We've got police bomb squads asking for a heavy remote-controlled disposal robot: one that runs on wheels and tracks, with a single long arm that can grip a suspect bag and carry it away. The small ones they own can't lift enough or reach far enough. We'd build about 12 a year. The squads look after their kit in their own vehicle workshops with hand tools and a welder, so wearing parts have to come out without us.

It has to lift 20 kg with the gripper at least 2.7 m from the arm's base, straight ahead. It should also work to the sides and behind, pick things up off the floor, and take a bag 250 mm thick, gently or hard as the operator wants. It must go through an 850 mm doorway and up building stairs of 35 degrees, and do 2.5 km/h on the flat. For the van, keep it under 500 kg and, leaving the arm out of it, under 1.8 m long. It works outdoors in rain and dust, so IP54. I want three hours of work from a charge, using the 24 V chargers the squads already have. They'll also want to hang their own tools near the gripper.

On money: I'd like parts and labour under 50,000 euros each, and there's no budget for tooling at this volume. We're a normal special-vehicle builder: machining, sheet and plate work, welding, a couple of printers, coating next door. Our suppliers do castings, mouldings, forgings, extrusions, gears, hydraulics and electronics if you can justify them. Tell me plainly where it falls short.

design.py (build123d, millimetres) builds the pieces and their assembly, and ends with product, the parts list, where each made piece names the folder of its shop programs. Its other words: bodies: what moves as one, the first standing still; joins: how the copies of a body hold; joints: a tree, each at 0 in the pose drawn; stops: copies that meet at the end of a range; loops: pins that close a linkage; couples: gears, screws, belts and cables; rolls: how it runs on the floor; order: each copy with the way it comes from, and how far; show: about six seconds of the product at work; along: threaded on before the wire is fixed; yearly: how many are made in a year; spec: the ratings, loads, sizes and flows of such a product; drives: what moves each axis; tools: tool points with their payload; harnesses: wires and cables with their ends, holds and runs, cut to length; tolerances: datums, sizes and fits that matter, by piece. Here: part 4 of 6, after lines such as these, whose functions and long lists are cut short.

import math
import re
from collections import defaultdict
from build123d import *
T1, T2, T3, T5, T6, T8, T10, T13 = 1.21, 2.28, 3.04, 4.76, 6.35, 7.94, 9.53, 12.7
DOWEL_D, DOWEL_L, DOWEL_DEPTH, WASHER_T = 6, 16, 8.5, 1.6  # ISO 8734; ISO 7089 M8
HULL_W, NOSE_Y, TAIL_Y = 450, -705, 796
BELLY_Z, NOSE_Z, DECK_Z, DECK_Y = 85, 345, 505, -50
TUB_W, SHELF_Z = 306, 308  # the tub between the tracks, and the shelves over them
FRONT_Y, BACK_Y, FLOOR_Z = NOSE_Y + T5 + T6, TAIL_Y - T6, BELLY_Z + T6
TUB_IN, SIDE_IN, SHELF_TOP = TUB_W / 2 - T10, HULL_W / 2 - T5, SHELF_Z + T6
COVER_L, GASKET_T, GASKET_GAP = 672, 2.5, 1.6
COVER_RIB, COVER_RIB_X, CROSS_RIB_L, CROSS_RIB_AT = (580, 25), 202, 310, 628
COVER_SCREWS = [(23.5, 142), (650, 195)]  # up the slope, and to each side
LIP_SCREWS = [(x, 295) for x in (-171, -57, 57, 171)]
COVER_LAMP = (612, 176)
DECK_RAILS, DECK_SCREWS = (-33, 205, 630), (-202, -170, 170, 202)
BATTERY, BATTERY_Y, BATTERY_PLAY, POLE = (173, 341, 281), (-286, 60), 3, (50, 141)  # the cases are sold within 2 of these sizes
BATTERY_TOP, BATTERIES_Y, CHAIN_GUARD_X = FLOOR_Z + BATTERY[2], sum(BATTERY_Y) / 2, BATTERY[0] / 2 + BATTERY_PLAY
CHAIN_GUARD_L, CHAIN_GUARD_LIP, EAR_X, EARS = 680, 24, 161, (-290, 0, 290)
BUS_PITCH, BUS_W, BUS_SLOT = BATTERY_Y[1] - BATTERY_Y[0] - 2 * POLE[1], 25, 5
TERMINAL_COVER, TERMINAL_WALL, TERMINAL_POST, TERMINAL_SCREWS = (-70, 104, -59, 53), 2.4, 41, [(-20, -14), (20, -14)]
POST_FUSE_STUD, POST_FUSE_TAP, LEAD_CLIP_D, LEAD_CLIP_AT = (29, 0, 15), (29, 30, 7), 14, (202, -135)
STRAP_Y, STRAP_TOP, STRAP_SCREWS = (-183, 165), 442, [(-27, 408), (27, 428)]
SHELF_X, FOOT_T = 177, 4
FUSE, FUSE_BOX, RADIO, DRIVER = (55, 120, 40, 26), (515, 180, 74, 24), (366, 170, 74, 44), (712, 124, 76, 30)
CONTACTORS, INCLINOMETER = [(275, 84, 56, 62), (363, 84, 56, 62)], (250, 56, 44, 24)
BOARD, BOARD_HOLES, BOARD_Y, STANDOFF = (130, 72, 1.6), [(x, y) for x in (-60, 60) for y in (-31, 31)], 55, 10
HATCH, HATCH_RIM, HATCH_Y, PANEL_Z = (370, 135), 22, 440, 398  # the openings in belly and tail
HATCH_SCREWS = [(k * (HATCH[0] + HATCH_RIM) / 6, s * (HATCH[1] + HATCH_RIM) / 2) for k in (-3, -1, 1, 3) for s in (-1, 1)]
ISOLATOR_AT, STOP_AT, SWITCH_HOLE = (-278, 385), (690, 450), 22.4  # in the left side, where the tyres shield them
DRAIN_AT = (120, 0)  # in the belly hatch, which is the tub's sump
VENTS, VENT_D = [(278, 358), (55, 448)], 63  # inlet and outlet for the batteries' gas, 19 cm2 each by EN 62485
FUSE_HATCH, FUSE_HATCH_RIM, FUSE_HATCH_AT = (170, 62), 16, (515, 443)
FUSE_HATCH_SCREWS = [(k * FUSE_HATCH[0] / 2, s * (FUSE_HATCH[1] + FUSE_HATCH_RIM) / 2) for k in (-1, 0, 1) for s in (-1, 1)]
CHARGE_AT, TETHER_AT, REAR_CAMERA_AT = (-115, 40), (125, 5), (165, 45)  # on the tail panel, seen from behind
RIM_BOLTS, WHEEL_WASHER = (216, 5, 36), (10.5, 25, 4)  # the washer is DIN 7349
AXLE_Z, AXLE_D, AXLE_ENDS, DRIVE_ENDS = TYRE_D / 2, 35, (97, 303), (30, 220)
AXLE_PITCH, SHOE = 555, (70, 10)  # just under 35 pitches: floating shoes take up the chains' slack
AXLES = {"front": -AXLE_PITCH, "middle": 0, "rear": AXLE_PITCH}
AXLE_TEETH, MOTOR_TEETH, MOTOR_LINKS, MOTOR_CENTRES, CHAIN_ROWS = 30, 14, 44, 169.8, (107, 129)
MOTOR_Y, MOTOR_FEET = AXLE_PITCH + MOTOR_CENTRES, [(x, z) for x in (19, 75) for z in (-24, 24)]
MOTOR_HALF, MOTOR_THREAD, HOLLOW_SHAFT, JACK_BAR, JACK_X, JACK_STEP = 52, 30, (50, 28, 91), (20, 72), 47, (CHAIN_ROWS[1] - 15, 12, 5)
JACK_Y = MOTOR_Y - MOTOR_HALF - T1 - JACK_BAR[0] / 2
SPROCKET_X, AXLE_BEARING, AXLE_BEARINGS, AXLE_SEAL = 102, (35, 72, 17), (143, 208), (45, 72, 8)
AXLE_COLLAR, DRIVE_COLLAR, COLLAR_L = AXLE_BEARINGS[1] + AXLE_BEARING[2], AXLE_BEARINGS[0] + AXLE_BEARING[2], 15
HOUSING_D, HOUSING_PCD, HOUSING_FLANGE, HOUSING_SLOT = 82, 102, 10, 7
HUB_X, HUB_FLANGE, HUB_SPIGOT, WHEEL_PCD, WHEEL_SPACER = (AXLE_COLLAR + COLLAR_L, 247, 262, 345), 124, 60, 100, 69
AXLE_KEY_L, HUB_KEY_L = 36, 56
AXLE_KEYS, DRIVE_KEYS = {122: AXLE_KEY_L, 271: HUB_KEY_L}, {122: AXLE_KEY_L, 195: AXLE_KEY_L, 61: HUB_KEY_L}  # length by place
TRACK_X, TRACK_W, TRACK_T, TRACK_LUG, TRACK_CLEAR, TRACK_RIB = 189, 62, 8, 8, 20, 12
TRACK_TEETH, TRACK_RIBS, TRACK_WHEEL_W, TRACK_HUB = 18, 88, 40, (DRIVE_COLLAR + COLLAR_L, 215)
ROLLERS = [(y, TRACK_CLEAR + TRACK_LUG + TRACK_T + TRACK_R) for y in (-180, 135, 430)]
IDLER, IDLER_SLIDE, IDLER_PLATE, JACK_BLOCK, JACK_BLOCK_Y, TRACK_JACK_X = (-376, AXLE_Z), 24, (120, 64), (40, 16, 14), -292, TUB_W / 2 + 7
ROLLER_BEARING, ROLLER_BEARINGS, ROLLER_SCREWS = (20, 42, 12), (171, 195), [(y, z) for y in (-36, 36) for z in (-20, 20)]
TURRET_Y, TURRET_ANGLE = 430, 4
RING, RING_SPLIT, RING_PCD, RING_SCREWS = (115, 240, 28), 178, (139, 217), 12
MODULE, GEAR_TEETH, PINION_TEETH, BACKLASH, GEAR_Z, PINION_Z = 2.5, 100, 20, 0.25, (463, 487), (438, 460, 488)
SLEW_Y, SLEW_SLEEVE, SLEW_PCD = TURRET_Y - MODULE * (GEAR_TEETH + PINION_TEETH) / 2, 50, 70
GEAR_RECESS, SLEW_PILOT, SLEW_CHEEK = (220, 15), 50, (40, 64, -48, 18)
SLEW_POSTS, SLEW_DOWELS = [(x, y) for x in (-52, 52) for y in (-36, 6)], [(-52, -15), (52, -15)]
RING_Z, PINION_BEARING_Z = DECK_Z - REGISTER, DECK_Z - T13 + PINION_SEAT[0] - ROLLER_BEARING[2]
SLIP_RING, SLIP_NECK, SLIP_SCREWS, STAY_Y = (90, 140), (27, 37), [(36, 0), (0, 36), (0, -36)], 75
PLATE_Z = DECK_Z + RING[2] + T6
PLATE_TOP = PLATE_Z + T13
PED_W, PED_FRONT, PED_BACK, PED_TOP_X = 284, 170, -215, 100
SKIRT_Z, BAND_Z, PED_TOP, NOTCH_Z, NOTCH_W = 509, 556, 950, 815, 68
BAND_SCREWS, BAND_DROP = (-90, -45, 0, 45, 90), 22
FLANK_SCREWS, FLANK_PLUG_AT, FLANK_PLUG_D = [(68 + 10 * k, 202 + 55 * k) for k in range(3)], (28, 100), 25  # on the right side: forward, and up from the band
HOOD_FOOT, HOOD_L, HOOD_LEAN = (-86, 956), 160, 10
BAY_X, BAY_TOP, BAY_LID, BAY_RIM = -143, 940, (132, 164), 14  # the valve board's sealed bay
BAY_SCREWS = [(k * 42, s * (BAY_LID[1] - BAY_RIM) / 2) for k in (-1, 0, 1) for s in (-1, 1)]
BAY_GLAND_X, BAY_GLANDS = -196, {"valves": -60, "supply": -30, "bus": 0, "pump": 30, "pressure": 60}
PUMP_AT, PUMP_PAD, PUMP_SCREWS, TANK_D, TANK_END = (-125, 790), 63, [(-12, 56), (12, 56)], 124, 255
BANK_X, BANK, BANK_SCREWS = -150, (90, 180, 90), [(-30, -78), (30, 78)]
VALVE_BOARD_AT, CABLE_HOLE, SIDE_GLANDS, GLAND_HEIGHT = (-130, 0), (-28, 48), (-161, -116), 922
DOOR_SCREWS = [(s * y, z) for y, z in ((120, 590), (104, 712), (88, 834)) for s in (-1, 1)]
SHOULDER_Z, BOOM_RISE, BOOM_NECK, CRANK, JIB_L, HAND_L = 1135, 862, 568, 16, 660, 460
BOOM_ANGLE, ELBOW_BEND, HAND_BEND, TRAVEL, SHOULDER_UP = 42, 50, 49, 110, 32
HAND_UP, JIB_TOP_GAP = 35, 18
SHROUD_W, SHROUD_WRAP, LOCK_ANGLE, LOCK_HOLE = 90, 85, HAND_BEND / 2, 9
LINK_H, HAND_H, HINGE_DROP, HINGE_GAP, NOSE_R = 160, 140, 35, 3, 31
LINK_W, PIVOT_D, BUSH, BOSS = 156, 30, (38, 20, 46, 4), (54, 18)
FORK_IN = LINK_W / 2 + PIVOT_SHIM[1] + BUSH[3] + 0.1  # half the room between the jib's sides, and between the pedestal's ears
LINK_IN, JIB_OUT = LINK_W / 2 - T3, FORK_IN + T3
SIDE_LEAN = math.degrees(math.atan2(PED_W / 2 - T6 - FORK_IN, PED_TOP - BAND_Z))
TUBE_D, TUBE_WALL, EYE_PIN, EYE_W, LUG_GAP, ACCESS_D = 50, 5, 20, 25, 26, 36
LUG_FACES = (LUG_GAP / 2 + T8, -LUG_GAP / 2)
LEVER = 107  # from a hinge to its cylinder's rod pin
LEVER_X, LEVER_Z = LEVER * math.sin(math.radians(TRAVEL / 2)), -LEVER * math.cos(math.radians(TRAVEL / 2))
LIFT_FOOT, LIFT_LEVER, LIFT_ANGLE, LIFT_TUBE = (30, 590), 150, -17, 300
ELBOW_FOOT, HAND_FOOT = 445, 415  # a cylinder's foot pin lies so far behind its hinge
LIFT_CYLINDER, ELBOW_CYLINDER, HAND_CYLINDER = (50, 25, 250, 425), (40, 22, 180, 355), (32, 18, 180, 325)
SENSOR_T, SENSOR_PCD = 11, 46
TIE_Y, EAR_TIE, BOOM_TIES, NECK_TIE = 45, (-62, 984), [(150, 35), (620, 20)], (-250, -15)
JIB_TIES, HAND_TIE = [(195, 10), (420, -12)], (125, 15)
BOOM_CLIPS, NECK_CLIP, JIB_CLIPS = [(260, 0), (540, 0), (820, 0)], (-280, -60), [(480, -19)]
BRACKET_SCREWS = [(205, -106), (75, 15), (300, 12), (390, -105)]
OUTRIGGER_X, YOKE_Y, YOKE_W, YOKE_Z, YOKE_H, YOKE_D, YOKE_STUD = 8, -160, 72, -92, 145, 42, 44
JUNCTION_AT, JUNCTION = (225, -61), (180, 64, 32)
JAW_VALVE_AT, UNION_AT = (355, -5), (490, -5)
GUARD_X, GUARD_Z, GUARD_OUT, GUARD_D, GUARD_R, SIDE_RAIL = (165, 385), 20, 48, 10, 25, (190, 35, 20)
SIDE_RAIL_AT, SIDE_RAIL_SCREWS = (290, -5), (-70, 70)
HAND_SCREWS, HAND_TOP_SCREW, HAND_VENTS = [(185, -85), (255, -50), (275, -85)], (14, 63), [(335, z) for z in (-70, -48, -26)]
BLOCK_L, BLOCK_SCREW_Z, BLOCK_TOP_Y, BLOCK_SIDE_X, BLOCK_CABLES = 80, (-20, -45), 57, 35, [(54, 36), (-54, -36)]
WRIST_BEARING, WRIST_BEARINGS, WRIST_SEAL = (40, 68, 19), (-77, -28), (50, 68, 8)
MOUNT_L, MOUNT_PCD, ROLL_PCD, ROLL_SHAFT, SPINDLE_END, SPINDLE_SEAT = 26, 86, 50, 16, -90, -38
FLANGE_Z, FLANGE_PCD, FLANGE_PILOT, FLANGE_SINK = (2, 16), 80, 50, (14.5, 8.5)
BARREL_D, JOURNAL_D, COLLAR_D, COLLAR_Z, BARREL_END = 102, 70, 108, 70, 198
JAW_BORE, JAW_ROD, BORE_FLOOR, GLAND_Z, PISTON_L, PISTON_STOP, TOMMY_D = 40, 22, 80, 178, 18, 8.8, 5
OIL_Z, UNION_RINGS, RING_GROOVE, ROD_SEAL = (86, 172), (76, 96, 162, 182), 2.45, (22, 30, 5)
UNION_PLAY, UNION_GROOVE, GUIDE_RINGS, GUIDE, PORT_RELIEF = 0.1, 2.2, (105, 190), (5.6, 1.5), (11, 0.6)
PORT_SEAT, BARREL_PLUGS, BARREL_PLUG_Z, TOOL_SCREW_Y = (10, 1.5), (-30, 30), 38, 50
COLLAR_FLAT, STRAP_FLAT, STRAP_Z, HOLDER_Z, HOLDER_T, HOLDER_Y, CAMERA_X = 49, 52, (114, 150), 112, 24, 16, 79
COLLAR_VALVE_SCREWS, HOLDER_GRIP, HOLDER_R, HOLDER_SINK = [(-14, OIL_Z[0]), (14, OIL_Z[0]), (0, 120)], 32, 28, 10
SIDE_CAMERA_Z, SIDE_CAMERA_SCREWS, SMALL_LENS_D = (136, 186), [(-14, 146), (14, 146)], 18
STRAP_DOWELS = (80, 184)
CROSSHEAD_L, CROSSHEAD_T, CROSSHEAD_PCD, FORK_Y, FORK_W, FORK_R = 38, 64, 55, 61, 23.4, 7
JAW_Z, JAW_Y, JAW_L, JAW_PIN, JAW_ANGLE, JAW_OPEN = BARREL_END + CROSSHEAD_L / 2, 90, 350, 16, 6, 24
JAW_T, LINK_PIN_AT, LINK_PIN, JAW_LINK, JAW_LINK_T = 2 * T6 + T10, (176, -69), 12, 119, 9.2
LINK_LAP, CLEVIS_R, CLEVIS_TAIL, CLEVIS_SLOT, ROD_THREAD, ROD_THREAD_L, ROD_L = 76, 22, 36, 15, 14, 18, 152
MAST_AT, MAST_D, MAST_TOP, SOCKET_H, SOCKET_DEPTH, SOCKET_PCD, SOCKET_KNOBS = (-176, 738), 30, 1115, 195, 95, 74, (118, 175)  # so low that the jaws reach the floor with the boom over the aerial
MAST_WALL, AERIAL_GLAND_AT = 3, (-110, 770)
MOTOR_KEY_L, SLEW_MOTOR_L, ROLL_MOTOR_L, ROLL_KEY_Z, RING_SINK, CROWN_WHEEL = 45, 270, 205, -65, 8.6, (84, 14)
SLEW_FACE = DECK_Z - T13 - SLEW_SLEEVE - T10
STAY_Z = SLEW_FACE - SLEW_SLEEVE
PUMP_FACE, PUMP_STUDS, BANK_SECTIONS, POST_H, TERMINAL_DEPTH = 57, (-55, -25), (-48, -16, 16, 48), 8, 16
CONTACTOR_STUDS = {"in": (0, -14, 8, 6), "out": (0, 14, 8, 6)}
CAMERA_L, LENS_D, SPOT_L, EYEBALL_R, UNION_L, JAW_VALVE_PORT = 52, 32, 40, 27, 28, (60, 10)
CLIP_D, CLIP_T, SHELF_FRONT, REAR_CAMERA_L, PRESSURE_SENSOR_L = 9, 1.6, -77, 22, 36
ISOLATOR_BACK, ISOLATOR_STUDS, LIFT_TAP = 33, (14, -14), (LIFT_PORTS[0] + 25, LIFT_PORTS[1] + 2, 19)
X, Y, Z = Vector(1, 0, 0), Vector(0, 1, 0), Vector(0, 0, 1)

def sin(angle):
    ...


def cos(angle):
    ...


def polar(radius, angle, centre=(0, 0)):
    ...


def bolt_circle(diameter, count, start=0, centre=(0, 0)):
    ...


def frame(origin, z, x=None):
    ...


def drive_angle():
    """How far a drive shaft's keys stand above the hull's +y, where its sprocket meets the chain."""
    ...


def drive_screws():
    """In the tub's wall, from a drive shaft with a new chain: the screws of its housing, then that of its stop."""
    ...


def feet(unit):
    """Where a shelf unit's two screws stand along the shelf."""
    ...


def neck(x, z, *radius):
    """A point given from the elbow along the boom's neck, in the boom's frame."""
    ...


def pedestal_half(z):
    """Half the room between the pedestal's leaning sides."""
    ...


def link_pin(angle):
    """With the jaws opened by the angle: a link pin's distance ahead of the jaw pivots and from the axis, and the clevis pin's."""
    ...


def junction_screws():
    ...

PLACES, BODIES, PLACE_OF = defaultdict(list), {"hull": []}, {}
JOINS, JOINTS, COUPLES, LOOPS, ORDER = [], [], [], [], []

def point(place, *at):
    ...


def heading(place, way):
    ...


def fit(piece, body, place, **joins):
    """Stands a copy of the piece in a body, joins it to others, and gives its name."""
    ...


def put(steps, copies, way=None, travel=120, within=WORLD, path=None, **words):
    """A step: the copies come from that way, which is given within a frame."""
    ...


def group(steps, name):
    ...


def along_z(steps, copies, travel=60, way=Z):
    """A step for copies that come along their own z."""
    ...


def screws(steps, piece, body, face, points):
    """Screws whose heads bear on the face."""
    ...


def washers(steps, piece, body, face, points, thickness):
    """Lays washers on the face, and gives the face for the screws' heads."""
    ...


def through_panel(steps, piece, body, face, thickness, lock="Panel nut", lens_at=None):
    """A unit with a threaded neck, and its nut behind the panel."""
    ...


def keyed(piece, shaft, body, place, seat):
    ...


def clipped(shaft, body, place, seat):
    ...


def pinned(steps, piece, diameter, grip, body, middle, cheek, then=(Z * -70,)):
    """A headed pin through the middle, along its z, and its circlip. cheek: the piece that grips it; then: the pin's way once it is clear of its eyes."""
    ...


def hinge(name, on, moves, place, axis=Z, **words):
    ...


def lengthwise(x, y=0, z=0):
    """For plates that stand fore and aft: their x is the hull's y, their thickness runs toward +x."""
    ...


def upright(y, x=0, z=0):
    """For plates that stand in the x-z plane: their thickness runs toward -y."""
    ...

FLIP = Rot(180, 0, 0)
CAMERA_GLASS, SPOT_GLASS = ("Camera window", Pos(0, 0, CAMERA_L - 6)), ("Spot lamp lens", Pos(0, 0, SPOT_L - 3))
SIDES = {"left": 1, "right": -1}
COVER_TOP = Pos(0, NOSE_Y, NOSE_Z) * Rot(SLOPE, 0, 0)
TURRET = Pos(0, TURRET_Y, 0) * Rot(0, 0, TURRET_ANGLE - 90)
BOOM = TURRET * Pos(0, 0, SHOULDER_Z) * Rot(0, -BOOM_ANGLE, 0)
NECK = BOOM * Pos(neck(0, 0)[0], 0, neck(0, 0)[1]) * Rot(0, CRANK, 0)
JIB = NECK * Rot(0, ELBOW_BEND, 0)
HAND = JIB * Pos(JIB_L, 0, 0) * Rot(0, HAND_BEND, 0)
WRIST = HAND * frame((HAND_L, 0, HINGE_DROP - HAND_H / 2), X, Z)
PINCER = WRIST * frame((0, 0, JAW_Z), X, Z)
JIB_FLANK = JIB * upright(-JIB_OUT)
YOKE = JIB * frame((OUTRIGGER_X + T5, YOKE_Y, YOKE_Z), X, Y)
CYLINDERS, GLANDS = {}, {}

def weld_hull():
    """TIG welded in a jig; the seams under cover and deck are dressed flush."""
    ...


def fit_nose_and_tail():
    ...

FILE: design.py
def fit_cartridge(name, pieces, body, seat, place, bearings):
    """A shaft with its bearings and seal in a housing, built on the bench."""
    steps, collar = group(ORDER, name), bearings[-1] + AXLE_BEARING[2]
    housing, shaft = put(steps, fit(pieces[0], "hull", seat)), fit(pieces[1], body, place)
    for x in bearings:  # seats in metal for bearings, seals, bushes and keys have their interference in the tolerance (k6, N7, P9)
        along_z(steps, [fit("Axle bearing outer ring", "hull", seat * Pos(0, 0, x), press=housing),
                        fit("Axle bearing inner ring", body, place * Pos(0, 0, x), press=shaft)], 120)
        if x != bearings[-1]:
            along_z(steps, fit("Bearing spacer", "hull", seat * Pos(0, 0, x + AXLE_BEARING[2])), 120)
    along_z(steps, fit("Bore circlip", "hull", seat * Pos(0, 0, collar + 0.05), snap=housing), 30)
    along_z(steps, shaft, 170)
    along_z(steps, fit("Axle seal", "hull", seat * Pos(0, 0, collar + COLLAR_L - 2.5) * FLIP, press=housing), 130, -Z)
    return steps, shaft


def fit_key(steps, body, shaft, x, length):
    along_z(steps, keyed("Hub key" if length == HUB_KEY_L else "Axle key", AXLE_D, body, PLACE_OF[shaft] * Pos(0, 0, x), shaft), 20)


def fit_drive(side, s):
    """One side's axles, motor, chains, track and wheels."""
    out = X * s
    axles = {f"{side} {name} wheel": frame((0, y, AXLE_Z), out, Z) for name, y in AXLES.items()}
    (front, middle, rear), sprocket = axles, {}
    for body, place in axles.items():
        steps, axle = fit_cartridge(f"{body} cartridge", ("Axle housing", "Axle"), body, place, place, AXLE_BEARINGS)
        for seat in AXLE_KEYS.items():
            fit_key(steps, body, axle, *seat)
        put(ORDER, f"@{body} cartridge", out)
        screws(ORDER, "Housing screw", "hull", place * Pos(0, 0, TUB_W / 2 + HOUSING_FLANGE), bolt_circle(HOUSING_PCD, 6))
        sprocket[body] = put(ORDER, fit("Axle sprocket", body, place), path=[out * -55, Y * (SLEW_Y + 50 - place.position.Y), Z * 450])
        put(ORDER, clipped(AXLE_D, body, place * Pos(0, 0, SPROCKET_X - 1.55), axle), -out, 15)
        hinge(body, "hull", body, place * Pos(0, 0, TUB_W / 2 + 20), Z * s)

    rotor, seat = f"{side} motor shaft", frame((0, MOTOR_Y, AXLE_Z), out, Y)
    output, bar = frame(seat.position, out, (0, *polar(1, drive_angle()))), upright(JACK_Y - JACK_BAR[0] / 2, 0, AXLE_Z)
    put(ORDER, [fit("Traction motor", "hull", frame((0, MOTOR_Y, 0), Z, out)), fit("Traction motor shaft", rotor, output)], Z, 450)
    put(ORDER, fit("Motor shim", "hull", upright(MOTOR_Y - MOTOR_HALF, s * JACK_X, AXLE_Z)), Z, 350)
    bolts = [(s * x, z) for x, z in MOTOR_FEET]
    put(ORDER, [fit("Motor washer", "hull", bar * Pos(*p)) for p in bolts], path=[Y * -145, Z * 450])
    put(ORDER, [fit("Motor screw", "hull", bar * Pos(*p, WASHER_T)) for p in bolts], path=[Y * -145, Z * 450])
    along_z(ORDER, fit("Jack nut", "hull", bar * Pos(s * JACK_X, 0)), 20)
    put(ORDER, fit("Jack screw", "hull", upright(MOTOR_Y - MOTOR_HALF - 40, s * JACK_X, AXLE_Z)), path=[Y * -125, Z * 450])
    steps, shaft = fit_cartridge(f"{side} drive cartridge", ("Drive housing", "Drive shaft"), rotor, seat, output, AXLE_BEARINGS[:1])
    under_sprocket, *others = DRIVE_KEYS.items()
    fit_key(steps, rotor, shaft, *under_sprocket)
    small = put(steps, fit("Motor sprocket", rotor, output), -out, 120)
    put(steps, clipped(AXLE_D, rotor, output * Pos(0, 0, SPROCKET_X - 1.55), shaft), -out, 75)
    for other in others:
        fit_key(steps, rotor, shaft, *other)
    put(ORDER, f"@{side} drive cartridge", out, 200)
    (*slots, stop), flange = drive_screws(), seat * Pos(0, 0, TUB_W / 2 + HOUSING_FLANGE)
    screws(ORDER, "Unit screw", "hull", washers(ORDER, "Motor washer", "hull", flange, slots, WASHER_T), slots)
    put(ORDER, fit("Housing stop", "hull", seat * Pos(*stop, TUB_W / 2)), out)
    screws(ORDER, "Stop screw", "hull", seat * Pos(0, 0, TUB_W / 2 + T8), [stop])
    hinge(rotor, "hull", rotor, output * Pos(0, 0, 75), Z * s)
    for piece, row, y, follows, drive, wheels in (("Motor chain", 1, AXLE_PITCH, rotor, rear, [small, sprocket[rear]]),
                                                  ("Axle chain", 0, 0, middle, rear, [sprocket[middle], sprocket[rear]]),
                                                  ("Axle chain", 1, -AXLE_PITCH, front, middle, [sprocket[front], sprocket[middle]])):
        loop = put(ORDER, fit(piece, "hull", lengthwise(s * CHAIN_ROWS[row], y, AXLE_Z)), in_place="opened")
        COUPLES.append({"follows": follows, "drive": drive, "between": wheels, "belt": loop})
        if piece == "Axle chain":
            midway = PLACE_OF[loop] * Pos(AXLE_PITCH / 2, 0)
            upper = put(ORDER, fit("Chain tensioner", "hull", midway, rests=loop), Z, 420)
            put(ORDER, fit("Tensioner shoe", "hull", midway, clamp=upper), path=[Y * 50, out * -60, Z * 420])

    rollers = {}
    for name, (y, z) in zip(("idler", "front roller", "middle roller", "rear roller"), (IDLER, *ROLLERS)):
        body, place = f"{side} {name}", frame((0, y, z), out, Y)
        carrier, screw, thickness = ("Idler plate", "Housing screw", T8) if name == "idler" else ("Roller plate", "Short cap screw", T6)
        steps = group(ORDER, f"{body} bracket")
        plate = put(steps, fit(carrier, "hull", place * Pos(0, 0, TUB_W / 2)))
        stub = put(steps, fit("Roller stub", "hull", place, weld=plate), out)
        put(ORDER, f"@{body} bracket", out)
        screws(ORDER, screw, "hull", place * Pos(0, 0, TUB_W / 2 + thickness), ROLLER_SCREWS)
        if name == "idler":
            put(ORDER, fit("Track screw", "hull", frame((s * TRACK_JACK_X, y + IDLER_PLATE[0] / 2 + 40, z), Y, Z)), path=[Y * 40, out * 120])
        steps = group(ORDER, body)
        rollers[body] = put(steps, fit("Track roller", body, place))
        for x, way in zip(ROLLER_BEARINGS, (-out, out)):
            put(steps, [fit("Roller bearing outer ring", body, place * Pos(0, 0, x), press=rollers[body]),
                        fit("Roller bearing inner ring", "hull", place * Pos(0, 0, x), press=stub)], way, 40)
        put(ORDER, f"@{body}", out)
        put(ORDER, clipped(20, "hull", place * Pos(0, 0, ROLLER_BEARINGS[1] + ROLLER_BEARING[2] + 0.05), stub), out, 15)
        hinge(body, "hull", body, place * Pos(0, 0, TRACK_X), Z * s)
    track_wheel = put(ORDER, fit("Track wheel", rotor, output), out)
    put(ORDER, clipped(AXLE_D, rotor, output * Pos(0, 0, TRACK_HUB[1] + 0.05), shaft), out, 15)
    track = put(ORDER, fit("Track", "hull", lengthwise(s * TRACK_X)), in_place="wound")  # endless: worked over the wheels with the idler slid back
    for body, roller in rollers.items():
        COUPLES.append({"follows": body, "drive": rotor, "between": [roller, track_wheel], "belt": track})

    for body, place in axles.items():
        put(ORDER, fit("Hub", body, place), out)
        put(ORDER, fit("Axle washer", body, place * Pos(0, 0, AXLE_ENDS[1] + 1)), out)
        screws(ORDER, "Axle screw", body, place * Pos(0, 0, AXLE_ENDS[1] + 1 + T6), [(0, 0)])
        for twin, x in (("inner", HUB_X[2] + T3), ("outer", HUB_X[2] + 3 * T3 + WHEEL_SPACER)):
            steps, centre = group(ORDER, f"{body} {twin}"), place * Pos(0, 0, x)
            tyre = put(steps, fit("Tyre", body, centre))
            for half in (centre, centre * FLIP):
                along_z(steps, fit("Rim half", body, half, press=tyre))
            screws(steps, "Panel screw", body, centre * Pos(0, 0, T3), bolt_circle(*RIM_BOLTS))
            along_z(steps, [fit("Rim nut", body, centre * Pos(x, y, -T3) * FLIP) for x, y in bolt_circle(*RIM_BOLTS)], 15)
            put(ORDER, f"@{body} {twin}", out, 150)
            if twin == "inner":
                put(ORDER, fit("Wheel spacer", body, centre * Pos(0, 0, T3)), out)
        studs = bolt_circle(WHEEL_PCD, 5)
        screws(ORDER, "Wheel bolt", body, washers(ORDER, "Wheel washer", body, centre * Pos(0, 0, T3), studs, WHEEL_WASHER[2]), studs)


def fit_board(piece, body, base, way):
    """way: how its screws get round what stands over them."""
    along_z(ORDER, [fit("Standoff", body, base * Pos(*p)) for p in BOARD_HOLES], 10)
    along_z(ORDER, fit(piece, body, base * Pos(0, 0, STANDOFF)), 30)
    put(ORDER, [fit("Board screw", body, base * Pos(*p, STANDOFF + BOARD[2])) for p in BOARD_HOLES], path=[Z * 30, *way], within=base)


def fit_hatch(piece, seat, gasket="Hatch gasket", points=HATCH_SCREWS, body="hull", drain=None):
    """Gives the hatch's outer face."""
    face = seat * Pos(0, 0, GASKET_GAP + T3)
    along_z(ORDER, fit(gasket, body, seat * Pos(0, 0, (GASKET_GAP - GASKET_T) / 2)), 10)
    hatch = fit(piece, body, seat * Pos(0, 0, GASKET_GAP))
    if drain:
        steps = group(ORDER, piece.lower())
        put(steps, hatch)
        through_panel(steps, "Drain plug", body, face * Pos(*drain), T3)
    put(ORDER, f"@{piece.lower()}" if drain else hatch, Z, 20 if drain else 10, seat)
    screws(ORDER, "Small screw", body, face, points)
    return face


def fit_electrics():
    side, switch = lengthwise(HULL_W / 2), lengthwise(SIDE_IN, *ISOLATOR_AT)
    for at in VENTS:
        through_panel(ORDER, "Vent", "hull", side * Pos(*at), T5, "Vent nut")
    for piece, s, unit in (("Main fuse", 1, FUSE), *(("Contactor", 1, c) for c in CONTACTORS), ("Fuse box", 1, FUSE_BOX),
                           ("Traction driver", 1, DRIVER), ("Traction driver", -1, DRIVER), ("Radio", -1, RADIO), ("Inclinometer", -1, INCLINOMETER)):
        put(ORDER, fit(piece, "hull", Pos(s * SHELF_X, unit[0], SHELF_TOP)), path=[Z * 60, Y * 40, Z * 140] if unit is INCLINOMETER else [Z * 200])
        screws(ORDER, "Small screw", "hull", Pos(s * SHELF_X, 0, SHELF_TOP + FOOT_T), [(0, y) for y in feet(unit)])
    fit_board("Main board", "hull", frame((-SHELF_X, BOARD_Y, SHELF_TOP), Z, Y), (X * 10, Z * 220))
    isolator = put(ORDER, fit("Isolator", "hull", switch), path=[X * -30, Z * 150])
    put(ORDER, fit("Switch nut", "hull", switch * Pos(0, 0, T5)), X)
    put(ORDER, fit("Isolator handle", "hull", switch, press=isolator), X)
    through_panel(ORDER, "Stop button", "hull", side * Pos(*STOP_AT), T5, "Switch nut")
    tail = fit_hatch("Tail panel", frame((0, TAIL_Y, PANEL_Z), Y, -X))
    through_panel(ORDER, "Charge socket", "hull", tail * Pos(*CHARGE_AT), T3, "Switch nut")
    through_panel(ORDER, "Tether socket", "hull", tail * Pos(*TETHER_AT), T3)
    through_panel(ORDER, "Rear camera", "hull", tail * Pos(*REAR_CAMERA_AT), T3, lens_at=("Rear camera window", Pos(0, 0, REAR_CAMERA_L - 6)))
    fit_clips(ORDER, "hull", frame((*LEAD_CLIP_AT, SHELF_TOP), Z, Y), [(0, 0)], "Lead clip")
    posts = CONTACTORS[0][0] + CONTACTOR_STUDS["out"][1], CONTACTORS[1][0] + CONTACTOR_STUDS["in"][1]
    fit_conductor("Bus bar", frame((SHELF_X, sum(posts) / 2, SHELF_TOP + CONTACTORS[0][3] + CONTACTOR_STUDS["out"][3]), Z, Y), [y - sum(posts) / 2 for y in posts])


def fit_conductor(piece, place, posts):
    """A bar on tapped posts, which lie along its x."""
    way = [Z * 20, Y * -50, Z * 120]
    put(ORDER, fit(piece, "hull", place), path=way)
    for part, z in (("Motor washer", T3), ("Terminal screw", T3 + WASHER_T)):
        put(ORDER, [fit(part, "hull", place * Pos(x, 0, z)) for x in posts], path=way)


def fit_batteries():
    """They are strapped down with their posts still capped; the conductors go on last, and come off first."""
    for s in SIDES.values():
        tilt = {"at": [0, BATTERIES_Y + CHAIN_GUARD_L / 2, SHELF_TOP], "axis": [1, 0, 0], "angle": -20}  # it slides in through the cover's opening
        put(ORDER, fit("Chain guard", "hull", frame((s * CHAIN_GUARD_X, BATTERIES_Y, AXLE_Z), X * s, Z)), path=[(0, *polar(800, 180 + tilt["angle"]))], turn=tilt)
        put(ORDER, [fit("Small screw", "hull", Pos(s * EAR_X, BATTERIES_Y + y, SHELF_TOP + T2)) for y in EARS], Z, 250)
    front, rear = (fit("Battery", "hull", Pos(0, y, FLOOR_Z) * Rot(0, 0, turn)) for y, turn in zip(BATTERY_Y, (0, 180)))
    put(ORDER, rear, path=[Y * (BATTERY_Y[0] - BATTERY_Y[1]), Z * 450])
    put(ORDER, front, Z, 450)
    for y in STRAP_Y:
        put(ORDER, fit("Battery strap", "hull", Pos(0, y, BATTERY_TOP)), path=[Z * 5, Y * -16, Z * 160])
        put(ORDER, [fit("Strap shim", "hull", lengthwise(x, y)) for x in (SIDE_IN - T1, -SIDE_IN)], path=[Y * -16, Z * 160])
        put(ORDER, [fit("Nut plate", "hull", lengthwise(s * (SIDE_IN - T1 - T5 - T6 / 2) - T6 / 2, y)) for s in (1, -1)], path=[Y * -16, Z * 160])
        for s in (1, -1):
            screws(ORDER, "Long panel screw", "hull", frame((s * HULL_W / 2, y, 0), X * s, Y * s), [(s * dy, z) for dy, z in STRAP_SCREWS])
    fit_conductor("Bus bar", frame((-POLE[0], BATTERIES_Y, BATTERY_TOP + POST_H), Z, Y), (-BUS_PITCH / 2, BUS_PITCH / 2))
    fit_conductor("Terminal fuse", Pos(POLE[0], BATTERY_Y[0] + POLE[1], BATTERY_TOP + POST_H), (0,))
    put(ORDER, fit("Terminal cover", "hull", Pos(0, BATTERIES_Y, BATTERY_TOP)), path=[Z * 45, Y * -45, Z * 120])
    screws(ORDER, "Rail screw", "hull", Pos(0, STRAP_Y[0], BATTERY_TOP + T5 + TERMINAL_POST), TERMINAL_SCREWS)


def fit_deck_and_turret():
    """The deck takes slewing gear and pedestal on the bench, and is lowered on with them."""
    steps = group(ORDER, "pedestal")
    plate = put(steps, fit("Turret plate", "turret", TURRET * Pos(0, 0, PLATE_Z)))
    put(steps, [fit("Foot lug", "turret", TURRET * upright(y, *LIFT_FOOT), weld=plate) for y in LUG_FACES], Z)
    sides = [put(steps, fit(f"{side.title()} pedestal side", "turret", TURRET * frame((0, s * (PED_W / 2 - T6), PLATE_Z), Y * s, Z), weld=plate), Y * s, within=TURRET)
             for side, s in SIDES.items()]
    shelf = put(steps, fit("Pump shelf", "turret", TURRET * Pos(0, 0, PUMP_AT[1] + PUMP_PAD), weld=sides), -X, 200, TURRET)
    wall = put(steps, fit("Bay wall", "turret", TURRET * lengthwise(SHELF_FRONT - T2), weld=[shelf, *sides]), -X, 200, TURRET)  # the bay's seams run all round
    rim = put(steps, fit("Bay rim", "turret", TURRET * Pos(BAY_X, 0, BAY_TOP - T5), weld=[wall, *sides]), -X, 200, TURRET)
    put(steps, fit("Fork tie bar", "turret", TURRET * frame((EAR_TIE[0], 0, EAR_TIE[1]), -X, Z), weld=sides), Z, 300)
    along_z(steps, fit("Pedestal hood", "turret", TURRET * Pos(HOOD_FOOT[0], 0, HOOD_FOOT[1]) * Rot(0, HOOD_LEAN - 90, 0), weld=sides), 200)
    for side, s in zip(sides, SIDES.values()):
        along_z(steps, fit("Pivot boss", "turret", TURRET * frame((0, s * FORK_IN, SHOULDER_Z), Y * s, X), weld=side))
    face = TURRET * frame((PED_FRONT - T3, 0, PLATE_Z), X, Z)
    along_z(steps, fit("Pedestal front", "turret", face, weld=sides))
    put(steps, fit("Pedestal back", "turret", TURRET * lengthwise(PED_BACK), weld=[*sides, shelf, rim]), -X, within=TURRET)
    put(steps, fit("Deck wiper", "turret", face * Pos(0, 0, -12)), -Z, 50)
    screws(steps, "Panel screw", "turret", face * Pos(0, 0, T3), [(T13 / 2 - BAND_DROP, y) for y in BAND_SCREWS])

    steps, centre = group(ORDER, "slew drive"), Pos(0, SLEW_Y, 0)
    output = centre * Rot(0, 0, 90 + 180 / PINION_TEETH - TURRET_ANGLE * GEAR_TEETH / PINION_TEETH)
    _, shaft = put(steps, [fit("Slew motor", "hull", centre * Pos(0, 0, SLEW_FACE)), fit("Slew motor shaft", "slew pinion", output)])
    bracket = put(steps, fit("Slew motor plate", "hull", centre * Pos(0, 0, SLEW_FACE)), Z)
    put(steps, [fit("Dowel", "hull", centre * Pos(x, y, DECK_Z - T13 - DOWEL_DEPTH), press=bracket) for x, y in SLEW_DOWELS], Z, 20)
    screws(steps, "Long panel screw", "hull", centre * Pos(0, 0, SLEW_FACE + T10), bolt_circle(SLEW_PCD, 4, 45))
    along_z(steps, keyed("Slew key", 20, "slew pinion", output * Pos(0, 0, sum(PINION_Z[::2]) / 2), shaft), 12)
    pinion = put(steps, fit("Slew pinion", "slew pinion", output), Z)
    put(steps, clipped(20, "slew pinion", output * Pos(0, 0, PINION_Z[2] + 0.05), shaft), Z, 15)

    steps, seat = group(ORDER, "deck"), Pos(0, TURRET_Y, RING_Z)
    deck = put(steps, fit("Deck", "hull", Pos(0, 0, DECK_Z - T13)))
    put(steps, [fit("Roller bearing outer ring", "hull", centre * Pos(0, 0, PINION_BEARING_Z), press=deck),  # takes 0.7 of the teeth's force off the gearbox
                fit("Roller bearing inner ring", "slew pinion", output * Pos(0, 0, PINION_BEARING_Z), press=shaft)], -Z, 40)
    put(steps, [fit("Slewing bearing outer ring", "hull", seat), fit("Slewing bearing inner ring", "turret", TURRET * Pos(0, 0, RING_Z))], Z)
    screws(steps, "Outer ring screw", "hull", seat * Pos(0, 0, RING[2] - RING_SINK), bolt_circle(RING_PCD[1], RING_SCREWS, 15))
    gear = put(steps, fit("Slew gear", "turret", TURRET), -Z)
    put(steps, fit("Turret spacer", "turret", TURRET * Pos(0, 0, RING_Z + RING[2])), Z)
    put(steps, "@pedestal", Z)
    screws(steps, "Inner ring screw", "turret", TURRET * Pos(0, 0, GEAR_Z[0] + GEAR_RECESS[1]) * FLIP, bolt_circle(RING_PCD[0], RING_SCREWS))
    put(steps, fit("Cable boot", "turret", TURRET * Pos(CABLE_HOLE[0], 0, PLATE_TOP), press=plate), path=[Z * 60, X * -260], within=TURRET)
    put(steps, "@slew drive", -Z)
    screws(steps, "Slew post screw", "hull", centre * Pos(0, 0, SLEW_FACE) * FLIP, [(x, -y) for x, y in SLEW_POSTS])
    put(steps, [fit("Slip ring housing", "turret", TURRET), fit("Slip ring shaft", "hull", TURRET * Rot(0, 0, -TURRET_ANGLE))], -Z, 450)
    screws(steps, "Slip ring screw", "turret", TURRET * Pos(0, 0, PLATE_TOP), SLIP_SCREWS)
    put(steps, fit("Slew sleeve", "hull", centre * Pos(0, STAY_Y, STAY_Z)), X, 250)
    screws(steps, "Slew post screw", "hull", centre * Pos(0, STAY_Y, STAY_Z - 2) * FLIP, [(0, 0)])
    put(ORDER, "@deck", Z, 400)  # on a bead of sealant, which isn't drawn
    screws(ORDER, "Deck screw", "hull", Pos(0, 0, DECK_Z - 0.04), [(x, y) for x in DECK_SCREWS for y in DECK_RAILS])
    hinge("turret", "hull", "turret", seat)  # the slip ring lets it turn all round
    hinge("slew pinion", "hull", "slew pinion", centre * Pos(0, 0, SLEW_FACE))
    COUPLES.append({"follows": "slew pinion", "drive": "turret", "ratio": -GEAR_TEETH / PINION_TEETH, "between": [pinion, gear]})

    bank, pump = TURRET * Pos(BANK_X, 0, PLATE_TOP), TURRET * Pos(PUMP_AT[0], 0, PUMP_AT[1])
    put(ORDER, fit("Valve bank", "turret", bank), path=[Z * 25, X * -170], within=TURRET)
    put(ORDER, [fit("Unit screw", "turret", bank * Pos(x, y, 10)) for x, y in BANK_SCREWS], path=[Z * 40, X * -150], within=TURRET)
    unit = fit("Pump unit", "turret", pump)
    put(ORDER, [unit, fit("Oil tank", "turret", pump * frame((0, 0, 0), Y, Z), press=unit)], Y, 240, TURRET)  # it comes held by a band clamp
    put(ORDER, [fit("Unit screw", "turret", pump * Pos(x, y, PUMP_PAD + T6)) for x, y in PUMP_SCREWS], Z, 150)
    along_z(ORDER, [fit(piece, "turret", TURRET * frame((x, -pedestal_half(GLAND_HEIGHT), GLAND_HEIGHT), (0, -cos(SIDE_LEAN), sin(SIDE_LEAN)), X) * Pos(0, 0, T6))
                    for piece, x in zip(("Trunk gland", "Small gland"), SIDE_GLANDS)])
    flank = TURRET * frame((0, -pedestal_half(BAND_Z), BAND_Z), (0, -cos(SIDE_LEAN), sin(SIDE_LEAN)), X) * Pos(0, 0, T6)
    screws(ORDER, "Small screw", "turret", flank, FLANK_SCREWS)
    along_z(ORDER, fit("Blanking plug", "turret", flank * Pos(*FLANK_PLUG_AT)))
    for name, y in BAY_GLANDS.items():
        piece = {"valves": "Trunk gland", "supply": "Supply gland"}.get(name, "Small gland")
        GLANDS[name] = put(ORDER, fit(piece, "turret", TURRET * Pos(BAY_GLAND_X, y, PUMP_AT[1] + PUMP_PAD) * FLIP), path=[Z * -30, X * -60], within=TURRET)
    fit_board("Valve board", "turret", TURRET * frame((*VALVE_BOARD_AT, PUMP_AT[1] + PUMP_PAD + T6), Z, -Y), (Z * 300,))


def fit_cylinder(steps, name, on, moves, lug, foot, eye, lowered=False):
    """A cylinder from its foot pin, which goes in now, to its rod's eye. It is pushed in lengthwise, or lowered in."""
    line = eye.position - foot.position
    place = CYLINDERS[name] = frame(foot.position, line.cross(Vector(heading(TURRET, Y))), line)
    barrel, rod = f"{name.lower()} barrel", f"{name.lower()} rod"
    parts = [fit(f"{name} cylinder barrel", barrel, place), fit(f"{name} cylinder rod", rod, place * Pos(line.length, 0, 0))]
    if lowered:
        put(steps, parts, path=[Y * 50, X * -30, Y * 650], within=foot)
    else:
        put(steps, parts, X, 650, place)
    pinned(steps, "Cylinder pin", EYE_PIN, LUG_GAP + 2 * T8, on, foot, lug, (Z * -130,))
    hinge(barrel, on, barrel, foot)
    stroke, closed = {"Lift": LIFT_CYLINDER, "Elbow": ELBOW_CYLINDER, "Hand": HAND_CYLINDER}[name][2:]
    JOINTS.append({"name": rod, "type": "slide", "on": barrel, "moves": rod, "at": point(place, closed - 60, 0, 0), "axis": heading(place, X),
                   "range": [closed - line.length, closed + stroke - line.length]})
    LOOPS.append({"between": [rod, moves], "at": point(eye, 0, 0, 0), "axis": heading(eye, Z)})


def fit_bushes(steps, body, bosses):
    for seat in bosses:
        along_z(steps, fit("Pivot bush", body, PLACE_OF[seat], press=seat), 30, -Z)


def fit_pivot(outer, inner, tube, bosses, gap):
    """The pin is locked in the inner link's tube and turns in the outer link's bushes, under the angle sensor. gap: the way that the shims come from."""
    place = PLACE_OF[tube]
    put(ORDER, [fit("Pivot shim", inner, end * Pos(0, 0, LINK_W / 2)) for end in (place, place * FLIP)], gap, 200)
    pin = along_z(ORDER, fit("Pivot pin", inner, place), 220)
    screws(ORDER, "Locking screw", inner, place * frame((PIVOT_D / 2 + 9.5, 0, 0), X), [(0, 0)])
    along_z(ORDER, fit("Sensor magnet", inner, place * Pos(0, 0, FORK_IN + BOSS[1] - 4), glue=pin))
    for seat, piece, screw, thickness in zip(bosses, ("Pivot cap", "Angle sensor"), ("Board screw", "Sensor screw"), (T3, SENSOR_T)):
        along_z(ORDER, fit(piece, outer, PLACE_OF[seat] * Pos(0, 0, BOSS[1])))
        screws(ORDER, screw, outer, PLACE_OF[seat] * Pos(0, 0, BOSS[1] + thickness), bolt_circle(SENSOR_PCD, 2, 90))


def fit_clips(steps, body, flank, points, piece="P-clip", travel=60):
    along_z(steps, [fit(piece, body, flank * Pos(*p)) for p in points], travel)
    along_z(steps, [fit("Small screw", body, flank * Pos(*p, CLIP_T)) for p in points], travel)


def weld_link(steps, body, link, sides, half, tubes, lugs, plates, left_nuts=(), right_nuts=()):
    """MAG welded lying on its left side: cross members, lugs, top and belly, then the right side."""
    left = put(steps, fit(sides[0], body, link * upright(half + T3)))
    if left_nuts:
        along_z(steps, [fit("Weld nut", body, link * upright(half, *p), weld=left) for p in left_nuts])
    members = put(steps, [fit(piece, body, place, weld=left) for piece, place in tubes], -Y, 200, link)
    for y in LUG_FACES:
        put(steps, [fit(piece, body, place * Pos(0, 0, -y), weld=[members[k] for k in on]) for piece, place, on in lugs], -Y, 200, link)
    members = members + put(steps, [fit(piece, body, place, weld=left) for piece, place in plates], -Y, 200, link)
    right = last = fit(sides[1], body, link * upright(-half), weld=members)
    if right_nuts:
        aside, last = group(steps, f"{body} right side"), f"@{body} right side"
        put(aside, right)
        along_z(aside, [fit("Weld nut", body, link * upright(-half, *p) * FLIP, weld=right) for p in right_nuts])
    put(steps, last, -Y, 60, link)
    return left, right

def fit_arm():
    hand_lever = TRAVEL / 2 - 90 - HAND_UP
    lift_eye, elbow_eye, hand_eye = BOOM * upright(0, *polar(LIFT_LEVER, LIFT_ANGLE)), JIB * upright(0, LEVER_X, LEVER_Z), HAND * upright(0, *polar(LEVER, hand_lever))
    bosses = [[f"Pivot boss-{k}", f"Pivot boss-{k + 1}"] for k in (1, 3, 5)]
    fit_bushes(ORDER, "turret", bosses[0])
    fit_cylinder(ORDER, "Lift", "turret", "boom", "Foot lug", TURRET * upright(0, *LIFT_FOOT), lift_eye, lowered=True)
    put(ORDER, fit("Pressure sensor", "lift barrel", CYLINDERS["Lift"] * Pos(LIFT_TAP)), path=[Z * 12, X * 450], within=CYLINDERS["Lift"])

    steps, anchor = group(ORDER, "boom"), NECK * upright(0, -ELBOW_FOOT - LEVER, LEVER_Z)
    weld_link(steps, "boom", BOOM, ["Boom side"] * 2, LINK_IN,
              [("Pivot tube", BOOM * upright(0) * Rot(0, 0, 150)), ("Pivot tube", NECK * upright(0) * Rot(0, 0, 90 - ELBOW_BEND / 2)),
               ("Boom cross tube", BOOM * upright(0, LIFT_TUBE)), ("Boom cross tube", anchor),
               *(("Boom tie bar", BOOM * Pos(x, 0, z)) for x, z in BOOM_TIES), ("Boom tie bar", NECK * Pos(NECK_TIE[0], 0, NECK_TIE[1]))],
              [("Lift lug", BOOM * upright(0), (0, 2)), ("Lever lug", anchor, (3,))],
              [("Boom top", BOOM * Pos(LIFT_TUBE, 0, LINK_H / 2 - T2)), ("Boom belly", BOOM * Pos(BOOM_RISE / 2, 0, -LINK_H / 2))],
              right_nuts=BOOM_CLIPS + [neck(*NECK_CLIP)])
    fit_cylinder(steps, "Elbow", "boom", "jib", "Lever lug", NECK * upright(0, -ELBOW_FOOT, LEVER_Z), elbow_eye)
    fit_clips(steps, "boom", BOOM * upright(-LINK_W / 2), BOOM_CLIPS)
    fit_clips(steps, "boom", NECK * upright(-LINK_W / 2), [NECK_CLIP])
    put(ORDER, "@boom", X, 250, CYLINDERS["Lift"])
    fit_pivot("turret", "boom", "Pivot tube-1", bosses[0], Z)
    pinned(ORDER, "Cylinder pin", EYE_PIN, LUG_GAP + 2 * T8, "boom", lift_eye, "Lift lug")

    steps, anchor = group(ORDER, "jib"), JIB * upright(0, LEVER_X + LEVER, LEVER_Z)
    sides = weld_link(steps, "jib", JIB, ["Left jib side", "Right jib side"], FORK_IN,
                      [("Jib cross tube", anchor), *(("Fork tie bar", JIB * Pos(x, 0, z)) for x, z in JIB_TIES)], [("Jib lug", anchor, (0,))],
                      [("Jib top", JIB * Pos(0, 0, HINGE_DROP - T2)), ("Jib belly", JIB * Pos(0, 0, HINGE_DROP - LINK_H))],
                      right_nuts=BRACKET_SCREWS + JIB_CLIPS)
    for x in (0, JIB_L):
        for side, s in zip(sides, SIDES.values()):
            along_z(steps, fit("Pivot boss", "jib", JIB * frame((x, s * FORK_IN, 0), Y * s, X), weld=side))
    fit_bushes(steps, "jib", bosses[1] + bosses[2])
    fit_cylinder(steps, "Hand", "jib", "hand", "Jib lug", JIB * upright(0, JIB_L - HAND_FOOT, LEVER_Z), hand_eye)
    through_panel(steps, "Hose union", "jib", JIB * frame((UNION_AT[0], JIB_OUT, UNION_AT[1]), Y, X), T3)
    put(ORDER, "@jib", X, 250, JIB)
    fit_pivot("jib", "boom", "Pivot tube-2", bosses[1], heading(JIB, -X))
    pinned(ORDER, "Cylinder pin", EYE_PIN, LUG_GAP + 2 * T8, "jib", elbow_eye, "Jib lug")
    fit_elbow_bracket(ORDER)

    steps, flank = group(ORDER, "hand"), HAND * frame((0, LINK_W / 2, 0), Y, X)
    left, _ = weld_link(steps, "hand", HAND, ["Left hand side", "Right hand side"], LINK_IN,
                        [("Pivot tube", HAND * upright(0) * Rot(0, 0, 90 + LOCK_ANGLE)), ("Boom tie bar", HAND * Pos(HAND_TIE[0], 0, HAND_TIE[1]))],
                        [("Lever lug", HAND * upright(0) * Rot(0, 0, hand_lever), (0,))],
                        [("Hand top", HAND * Pos(0, 0, HINGE_DROP - T3)), ("Hand belly", HAND * Pos(0, 0, HINGE_DROP - HAND_H))],
                        left_nuts=[(SIDE_RAIL_AT[0] + x, SIDE_RAIL_AT[1]) for x in SIDE_RAIL_SCREWS], right_nuts=HAND_SCREWS)
    along_z(steps, fit("Side guard", "hand", flank * Pos(GUARD_X[0], -GUARD_Z), weld=left))
    screws(steps, "Small screw", "hand", HAND * upright(-LINK_W / 2), HAND_SCREWS)  # they blank the mounting points for an X-ray frame
    screws(steps, "Small screw", "hand", HAND * Pos(0, 0, HINGE_DROP), [HAND_TOP_SCREW])
    rail_at = flank * Pos(SIDE_RAIL_AT[0], -SIDE_RAIL_AT[1])
    along_z(steps, fit("Accessory rail", "hand", rail_at))
    screws(steps, "Rail screw", "hand", rail_at * Pos(0, 0, SIDE_RAIL[1]), [(x, 0) for x in SIDE_RAIL_SCREWS])
    put(ORDER, "@hand", X, 250, HAND)
    fit_pivot("jib", "hand", "Pivot tube-3", bosses[2], heading(JIB, X))
    pinned(ORDER, "Cylinder pin", EYE_PIN, LUG_GAP + 2 * T8, "hand", hand_eye, "Lever lug", (Y * -200,))
    # The cylinders' strokes give these ranges. Within them the controller keeps the robot to TIP_MARGIN, and clear of MAST_ZONE and the hull.
    hinge("shoulder", "turret", "boom", BOOM, -Y, range=[SHOULDER_UP - TRAVEL, SHOULDER_UP])
    hinge("elbow", "boom", "jib", JIB, -Y, range=[ELBOW_BEND - TRAVEL, ELBOW_BEND])
    hinge("wrist pitch", "jib", "hand", HAND, -Y, range=[HAND_BEND + HAND_UP - TRAVEL, HAND_BEND + HAND_UP])


def fit_elbow_bracket(outer):
    steps = group(outer, "elbow bracket")
    bracket = put(steps, fit("Elbow bracket", "jib", JIB_FLANK * Pos(LEVER_X, 0)))
    along_z(steps, fit("Camera yoke", "jib", YOKE, weld=bracket))
    through_panel(steps, "Camera", "jib", YOKE * Pos(0, -YOKE_STUD, T3), T3, lens_at=CAMERA_GLASS)
    through_panel(steps, "Spot lamp", "jib", YOKE * Pos(0, YOKE_STUD, T3), T3, lens_at=SPOT_GLASS)
    put(outer, "@elbow bracket", Z, within=JIB_FLANK)
    face = JIB_FLANK * Pos(0, 0, T5)
    screws(outer, "Bracket screw", "jib", face, BRACKET_SCREWS)
    along_z(outer, fit("Junction box", "jib", face * Pos(*JUNCTION_AT) * Rot(0, 0, -90)))
    screws(outer, "Small screw", "jib", face * Pos(0, 0, FOOT_T), junction_screws())
    along_z(outer, fit("Jaw valve", "jib", face * Pos(*JAW_VALVE_AT)))
    put(outer, fit("Panel nut", "jib", face * Pos(*JAW_VALVE_AT, -T5 - T3) * FLIP), path=[Y * 22, Z * -50, X * 400], within=JIB)
    fit_clips(outer, "jib", JIB_FLANK, JIB_CLIPS)


def fit_wrist():
    at = lambda z: WRIST * Pos(0, 0, z)
    ahead, across, pin_x = link_pin(JAW_ANGLE)
    piston_z = JAW_Z + pin_x - CLEVIS_TAIL - ROD_L

    steps = group(ORDER, "piston")
    put(steps, fit("Piston rod", "jaw rod", at(piston_z)))
    along_z(steps, fit("Piston O-ring", "jaw rod", at(piston_z + PISTON_L / 2)), 20, -Z)
    steps = group(ORDER, "gland")
    gland = put(steps, fit("Rod gland", "wrist", WRIST))
    along_z(steps, fit("Piston O-ring", "wrist", at(GLAND_Z + 6)), 20, -Z)
    put(steps, fit("Rod seal", "wrist", at(BARREL_END - 0.5) * FLIP, press=gland), Z, 20, WRIST)
    steps, face = group(ORDER, "roll drive"), at(-BLOCK_L - MOUNT_L)
    _, shaft = put(steps, [fit("Roll motor", "hand", face), fit("Roll motor shaft", "wrist", WRIST)])
    along_z(steps, keyed("Roll key", ROLL_SHAFT, "wrist", at(ROLL_KEY_Z), shaft), 15)
    along_z(steps, fit("Roll motor mount", "hand", WRIST))
    screws(steps, "Short cap screw", "hand", face * Pos(0, 0, 7), bolt_circle(ROLL_PCD, 4, 45))

    steps = group(ORDER, "barrel")
    barrel = put(steps, fit("Wrist barrel", "wrist", WRIST))
    spindle = along_z(steps, fit("Spindle", "wrist", WRIST), 30, -Z)
    screws(steps, "Unit screw", "wrist", at(FLANGE_Z[0] + FLANGE_SINK[1]) * FLIP, bolt_circle(FLANGE_PCD, 6))
    for z in UNION_RINGS:
        along_z(steps, fit("Union seal", "wrist", at(z - UNION_GROOVE / 2 + 0.15)), 130)
        for guide in (g for g in GUIDE_RINGS if 0 < g - z < 10):
            along_z(steps, fit("Guide ring", "wrist", at(guide - GUIDE[0] / 2 + 0.1), snap=barrel), 130)
    for a in BARREL_PLUGS:
        screws(steps, "Locking screw", "wrist", WRIST * Rot(0, 0, a) * lengthwise(BARREL_D / 2 - 0.3, 0, BARREL_PLUG_Z), [(0, 0)])
    put(steps, "@piston", Z, 140, WRIST)
    put(steps, "@gland", Z, 120, WRIST)

    steps = group(ORDER, "wrist")
    housing = put(steps, fit("Wrist block", "hand", WRIST))
    for place, way in ((at(WRIST_BEARINGS[0]), -Z), (at(WRIST_BEARINGS[1] + WRIST_BEARING[2]) * FLIP, Z)):
        put(steps, [fit("Wrist bearing outer ring", "hand", place, press=housing), fit("Wrist bearing inner ring", "wrist", place, press=spindle)], way, 50, WRIST)
    put(steps, fit("Wrist seal", "hand", at(-0.5) * FLIP, press=housing), Z, 30, WRIST)
    put(steps, "@barrel", Z, 120, WRIST)
    along_z(steps, fit("Spindle nut", "wrist", at(WRIST_BEARINGS[0]) * FLIP), 30)
    put(steps, "@roll drive", -Z, 60, WRIST)
    screws(steps, "Mount screw", "hand", face * FLIP, bolt_circle(MOUNT_PCD, 4))
    collar = along_z(steps, fit("Union collar", "hand", WRIST), 220)
    strap = WRIST * frame((-STRAP_FLAT, 0, 0), -X, -Y)
    put(steps, fit("Torque strap", "hand", strap), path=[Z * 15, X * -40], within=WRIST)
    along_z(steps, [fit("Dowel", "hand", strap * Pos(0, z, -DOWEL_DEPTH), press=collar) for z in STRAP_DOWELS], 20)
    screws(steps, "Short cap screw", "hand", strap * Pos(0, 0, T6), [(0, z) for z in STRAP_Z])
    along_z(steps, fit("Port O-ring", "hand", WRIST * upright(PORT_SEAT[1] / 2 - COLLAR_FLAT, 0, OIL_Z[0])))
    put(steps, fit("Collar valve", "hand", WRIST), -Y, within=WRIST)
    case = fit("Side camera", "hand", WRIST)
    put(steps, [case, fit("Side camera window", "hand", WRIST * Pos(0, -COLLAR_FLAT - HOLDER_GRIP / 2, SIDE_CAMERA_Z[1] - 6), glue=case)], -Y, within=WRIST)
    screws(steps, "Long small screw", "hand", WRIST * upright(-COLLAR_FLAT - HOLDER_GRIP), COLLAR_VALVE_SCREWS + SIDE_CAMERA_SCREWS)
    along_z(steps, fit("Collar fitting", "hand", WRIST * frame((0, STRAP_FLAT, OIL_Z[1]), Y, X)))
    holder = WRIST * Pos(CAMERA_X, 0, HOLDER_Z)
    put(steps, fit("Camera holder", "hand", holder), X, within=WRIST)
    screws(steps, "Long small screw", "hand", WRIST * lengthwise(COLLAR_FLAT + HOLDER_GRIP, 0, HOLDER_Z + HOLDER_T / 2), [(-HOLDER_Y, 0), (HOLDER_Y, 0)])
    through_panel(steps, "Camera", "hand", holder * Pos(0, 0, HOLDER_T), 0, None, CAMERA_GLASS)
    put(steps, fit("Crosshead", "wrist", PINCER), Z, within=WRIST)
    screws(steps, "Crosshead screw", "wrist", at(BARREL_END + CROSSHEAD_L), bolt_circle(CROSSHEAD_PCD, 6, 30))
    screws(steps, "Panel screw", "wrist", PINCER * Pos(0, 0, CROSSHEAD_T / 2), [(0, -TOOL_SCREW_Y), (0, TOOL_SCREW_Y)])
    clevis = PINCER * Pos(pin_x, 0, 0)
    put(steps, fit("Clevis", "jaw rod", clevis), X, 40, PINCER)  # screwed to the rod's shoulder with thread lock
    halves = {"left": PINCER, "right": PINCER * FLIP}
    for side, half in halves.items():
        link = half * Pos(pin_x, 0, 0) * Rot(0, 0, math.degrees(math.atan2(across, ahead - pin_x)))
        put(steps, fit("Jaw link", f"{side} link", link), X, 60, link)
        hinge(f"{side} link", "jaw rod", f"{side} link", link)
    pinned(steps, "Link pin", LINK_PIN, JAW_T, "jaw rod", clevis * FLIP, "Clevis")
    for (side, half), s in zip(halves.items(), SIDES.values()):
        body, jaw = f"{side} jaw", half * Pos(0, JAW_Y, 0) * Rot(0, 0, JAW_ANGLE)
        layers = group(steps, body)
        core = put(layers, fit("Jaw core", body, jaw * Pos(0, 0, -T10 / 2)))
        for z, way in ((T10 / 2, Z), (-JAW_T / 2, -Z)):
            along_z(layers, fit("Jaw plate", body, jaw * Pos(0, 0, z), weld=core), 30, way)  # TIG welded along the edges
        put(steps, f"@{body}", (1, 0.4, 0), 100, jaw)
        pinned(steps, "Jaw pivot pin", JAW_PIN, CROSSHEAD_T, "wrist", PINCER * Pos(0, s * JAW_Y, 0) * FLIP, "Crosshead")
        pinned(steps, "Link pin", LINK_PIN, JAW_T, body, PINCER * Pos(ahead, s * across, 0) * FLIP, "Jaw plate")
        hinge(body, "wrist", body, jaw)
        LOOPS.append({"between": [f"{side} link", body], "at": point(half, ahead, across, 0), "axis": heading(half, Z)})
    put(ORDER, "@wrist", Z, 350, WRIST)
    put(ORDER, [fit("Block shim", "hand", WRIST * upright(y)) for y in (LINK_IN, T1 - LINK_IN)], path=[Z * 58, X * -150], within=WRIST)
    screws(ORDER, "Panel screw", "hand", WRIST * lengthwise(HAND_H / 2), [(s * BLOCK_TOP_Y, z) for z in BLOCK_SCREW_Z for s in (-1, 1)])
    for turn in (0, 180):
        screws(ORDER, "Panel screw", "hand", WRIST * Rot(0, 0, turn) * upright(-LINK_W / 2), [(s * BLOCK_SIDE_X, z) for z in BLOCK_SCREW_Z for s in (-1, 1)])
    hinge("wrist roll", "hand", "wrist", at(-BLOCK_L / 2))
    JOINTS.append({"name": "grip", "type": "slide", "on": "wrist", "moves": "jaw rod", "at": point(WRIST, 0, 0, GLAND_Z), "axis": heading(WRIST, Z),
                   "range": [link_pin(angle)[2] - pin_x for angle in (0, JAW_OPEN)]})


def fit_mast_and_cover():
    fit_hatch("Belly hatch", frame((0, HATCH_Y, BELLY_Z), -Z, Y), drain=DRAIN_AT)
    fit_hatch("Fuse hatch", lengthwise(HULL_W / 2, *FUSE_HATCH_AT), "Fuse hatch gasket", FUSE_HATCH_SCREWS)
    fit_hatch("Bay lid", TURRET * Pos(BAY_X, 0, BAY_TOP), "Bay gasket", BAY_SCREWS, "turret")
    door = TURRET * frame((PED_BACK, 0, 0), -X, -Y)
    along_z(ORDER, fit("Pedestal door", "turret", door), 100)
    screws(ORDER, "Small screw", "turret", door * Pos(0, 0, T3), DOOR_SCREWS)
    foot = Pos(*MAST_AT, DECK_Z)
    put(ORDER, fit("Mast socket", "hull", foot), Z)
    screws(ORDER, "Socket screw", "hull", foot * Pos(0, 0, 32), bolt_circle(SOCKET_PCD, 4, 45))
    put(ORDER, fit("Mast", "hull", foot * Pos(0, 0, SOCKET_H - SOCKET_DEPTH)), Z)
    along_z(ORDER, [fit("Star knob", "hull", foot * upright(-MAST_D / 2, 0, z)) for z in SOCKET_KNOBS], 20)
    put(ORDER, fit("Aerial", "hull", Pos(*MAST_AT, MAST_TOP)), Z, 40)
    screws(ORDER, "Locking screw", "hull", frame((MAST_AT[0], MAST_AT[1] + MAST_D / 2 + 16, MAST_TOP - 14), Y), [(0, 0)])
    GLANDS["aerial"] = put(ORDER, fit("Small gland", "hull", Pos(*AERIAL_GLAND_AT, DECK_Z)), Z)
    along_z(ORDER, fit("Cover gasket", "hull", COVER_TOP * Pos(0, 0, -T5 - (GASKET_GAP + GASKET_T) / 2)))
    steps = group(ORDER, "cover")
    cover = put(steps, fit("Cover", "hull", COVER_TOP * frame((0, COVER_L / 2, -T5), Z, -Y)))
    put(steps, [fit("Cover rib", "hull", COVER_TOP * lengthwise(s * COVER_RIB_X - T5 / 2, COVER_L / 2 + 5, -T5), weld=cover) for s in (1, -1)], -Z, 100, COVER_TOP)
    put(steps, fit("Cover cross rib", "hull", COVER_TOP * upright(CROSS_RIB_AT + T5 / 2, 0, -T5), weld=cover), -Z, 100, COVER_TOP)
    for s in (1, -1):
        through_panel(steps, "Deck lamp", "hull", COVER_TOP * Pos(s * COVER_LAMP[1], COVER_LAMP[0]), T5, lens_at=("Deck lamp lens", upright(10 - EYEBALL_R, 0, EYEBALL_R + 1)))
    put(ORDER, "@cover", Z, 120, COVER_TOP)
    screws(ORDER, "Long panel screw", "hull", COVER_TOP, [(s * x, up) for up, x in COVER_SCREWS for s in (-1, 1)])
    screws(ORDER, "Panel screw", "hull", upright(NOSE_Y), LIP_SCREWS)


weld_hull()
fit_nose_and_tail()
for side, s in SIDES.items():
    fit_drive(side, s)
fit_electrics()
fit_batteries()
fit_deck_and_turret()
fit_arm()
fit_wrist()
fit_mast_and_cover()


def depth(body):
    """How many joints lie between the hull and a body."""
    return next((1 + depth(joint["on"]) for joint in JOINTS if joint["moves"] == body), 0)


# ---------------------------------------------------------------- wiring and hoses
# Rails
#   BAT      24 V from two batteries in series, through the 250 A fuse on the plus post, the isolator and the main fuse: 145 A with both traction motors at full load.
#            Isolator and contactors bear the 254 A of all drives' peaks at once; the controller shares 145 A among them for longer.
#   CHARGE   12 A from the charge socket to the 15 A tap on the plus post, ahead of the isolator: the robot is charged switched off.
#            The adapter lead's plug ties INHIBIT to minus; switched on, the main board then keeps the contactors open.
#   +24V     logic: 5 A tap of the main fuse, main board, then radio, lamps, ranger, valve board, junction box and jaw valve: 3.3 A. It stays on in a stop.
#   +24V_SW  drives: behind two contactors in series and the fuse box. Each contact of the stop button feeds one contactor's coil.
#            The main board charges this rail first through 10 ohms (2.5 A, 0.7 s), which the stop button cuts too, and reads it.
#            It closes the contactors only if the rail is within 3 V of the batteries, and both mirror contacts had reported them open.
#   +24V_OIL, +24V_ARM   valve coils, and the arm's trunk: a 5 A fuse each on the valve board, behind the turret's 10 A
#   +5V      1 A converter on each board and in the junction box; +12V for the cameras from the radio and the junction box
# Loads
#   traction motors, 70 A and 90 A at peaks, with brake and encoder: a traction driver each, by "Left motor" and "Right motor"
#   slew motor, 11 A, with brake and encoder: its own driver, by "Slew supply" and "Drive bus"
#   pump, 55 A: its own driver, through the slip ring; the valve board enables it and asks for just the flow that the moves take, by "Pump control"
#   jaw valve, 0.8 A: junction box, by "Grip force". It sets and reports 0.1 to 1.5 kN at the jaws' tips.
#   load limit: lift cylinder's pressure at the valve board, by "Lift pressure"; inclinometer at the main board, by "Tilt"
#   eight valve coils, 0.8 A: valve board, by "Valves". Without current the valves centre and the load-holding valves shut.
#   roll motor, 4 A, with brake and encoder: its own driver, by "Trunk" and "Wrist"
#   angle sensors: the shoulder's at the valve board, the other two at the junction box
#   stop button and contactor coils: main board, by "Safety". Lamps and ranger: main board, by "Nose" and "Deck lamps"

HARNESSES = []
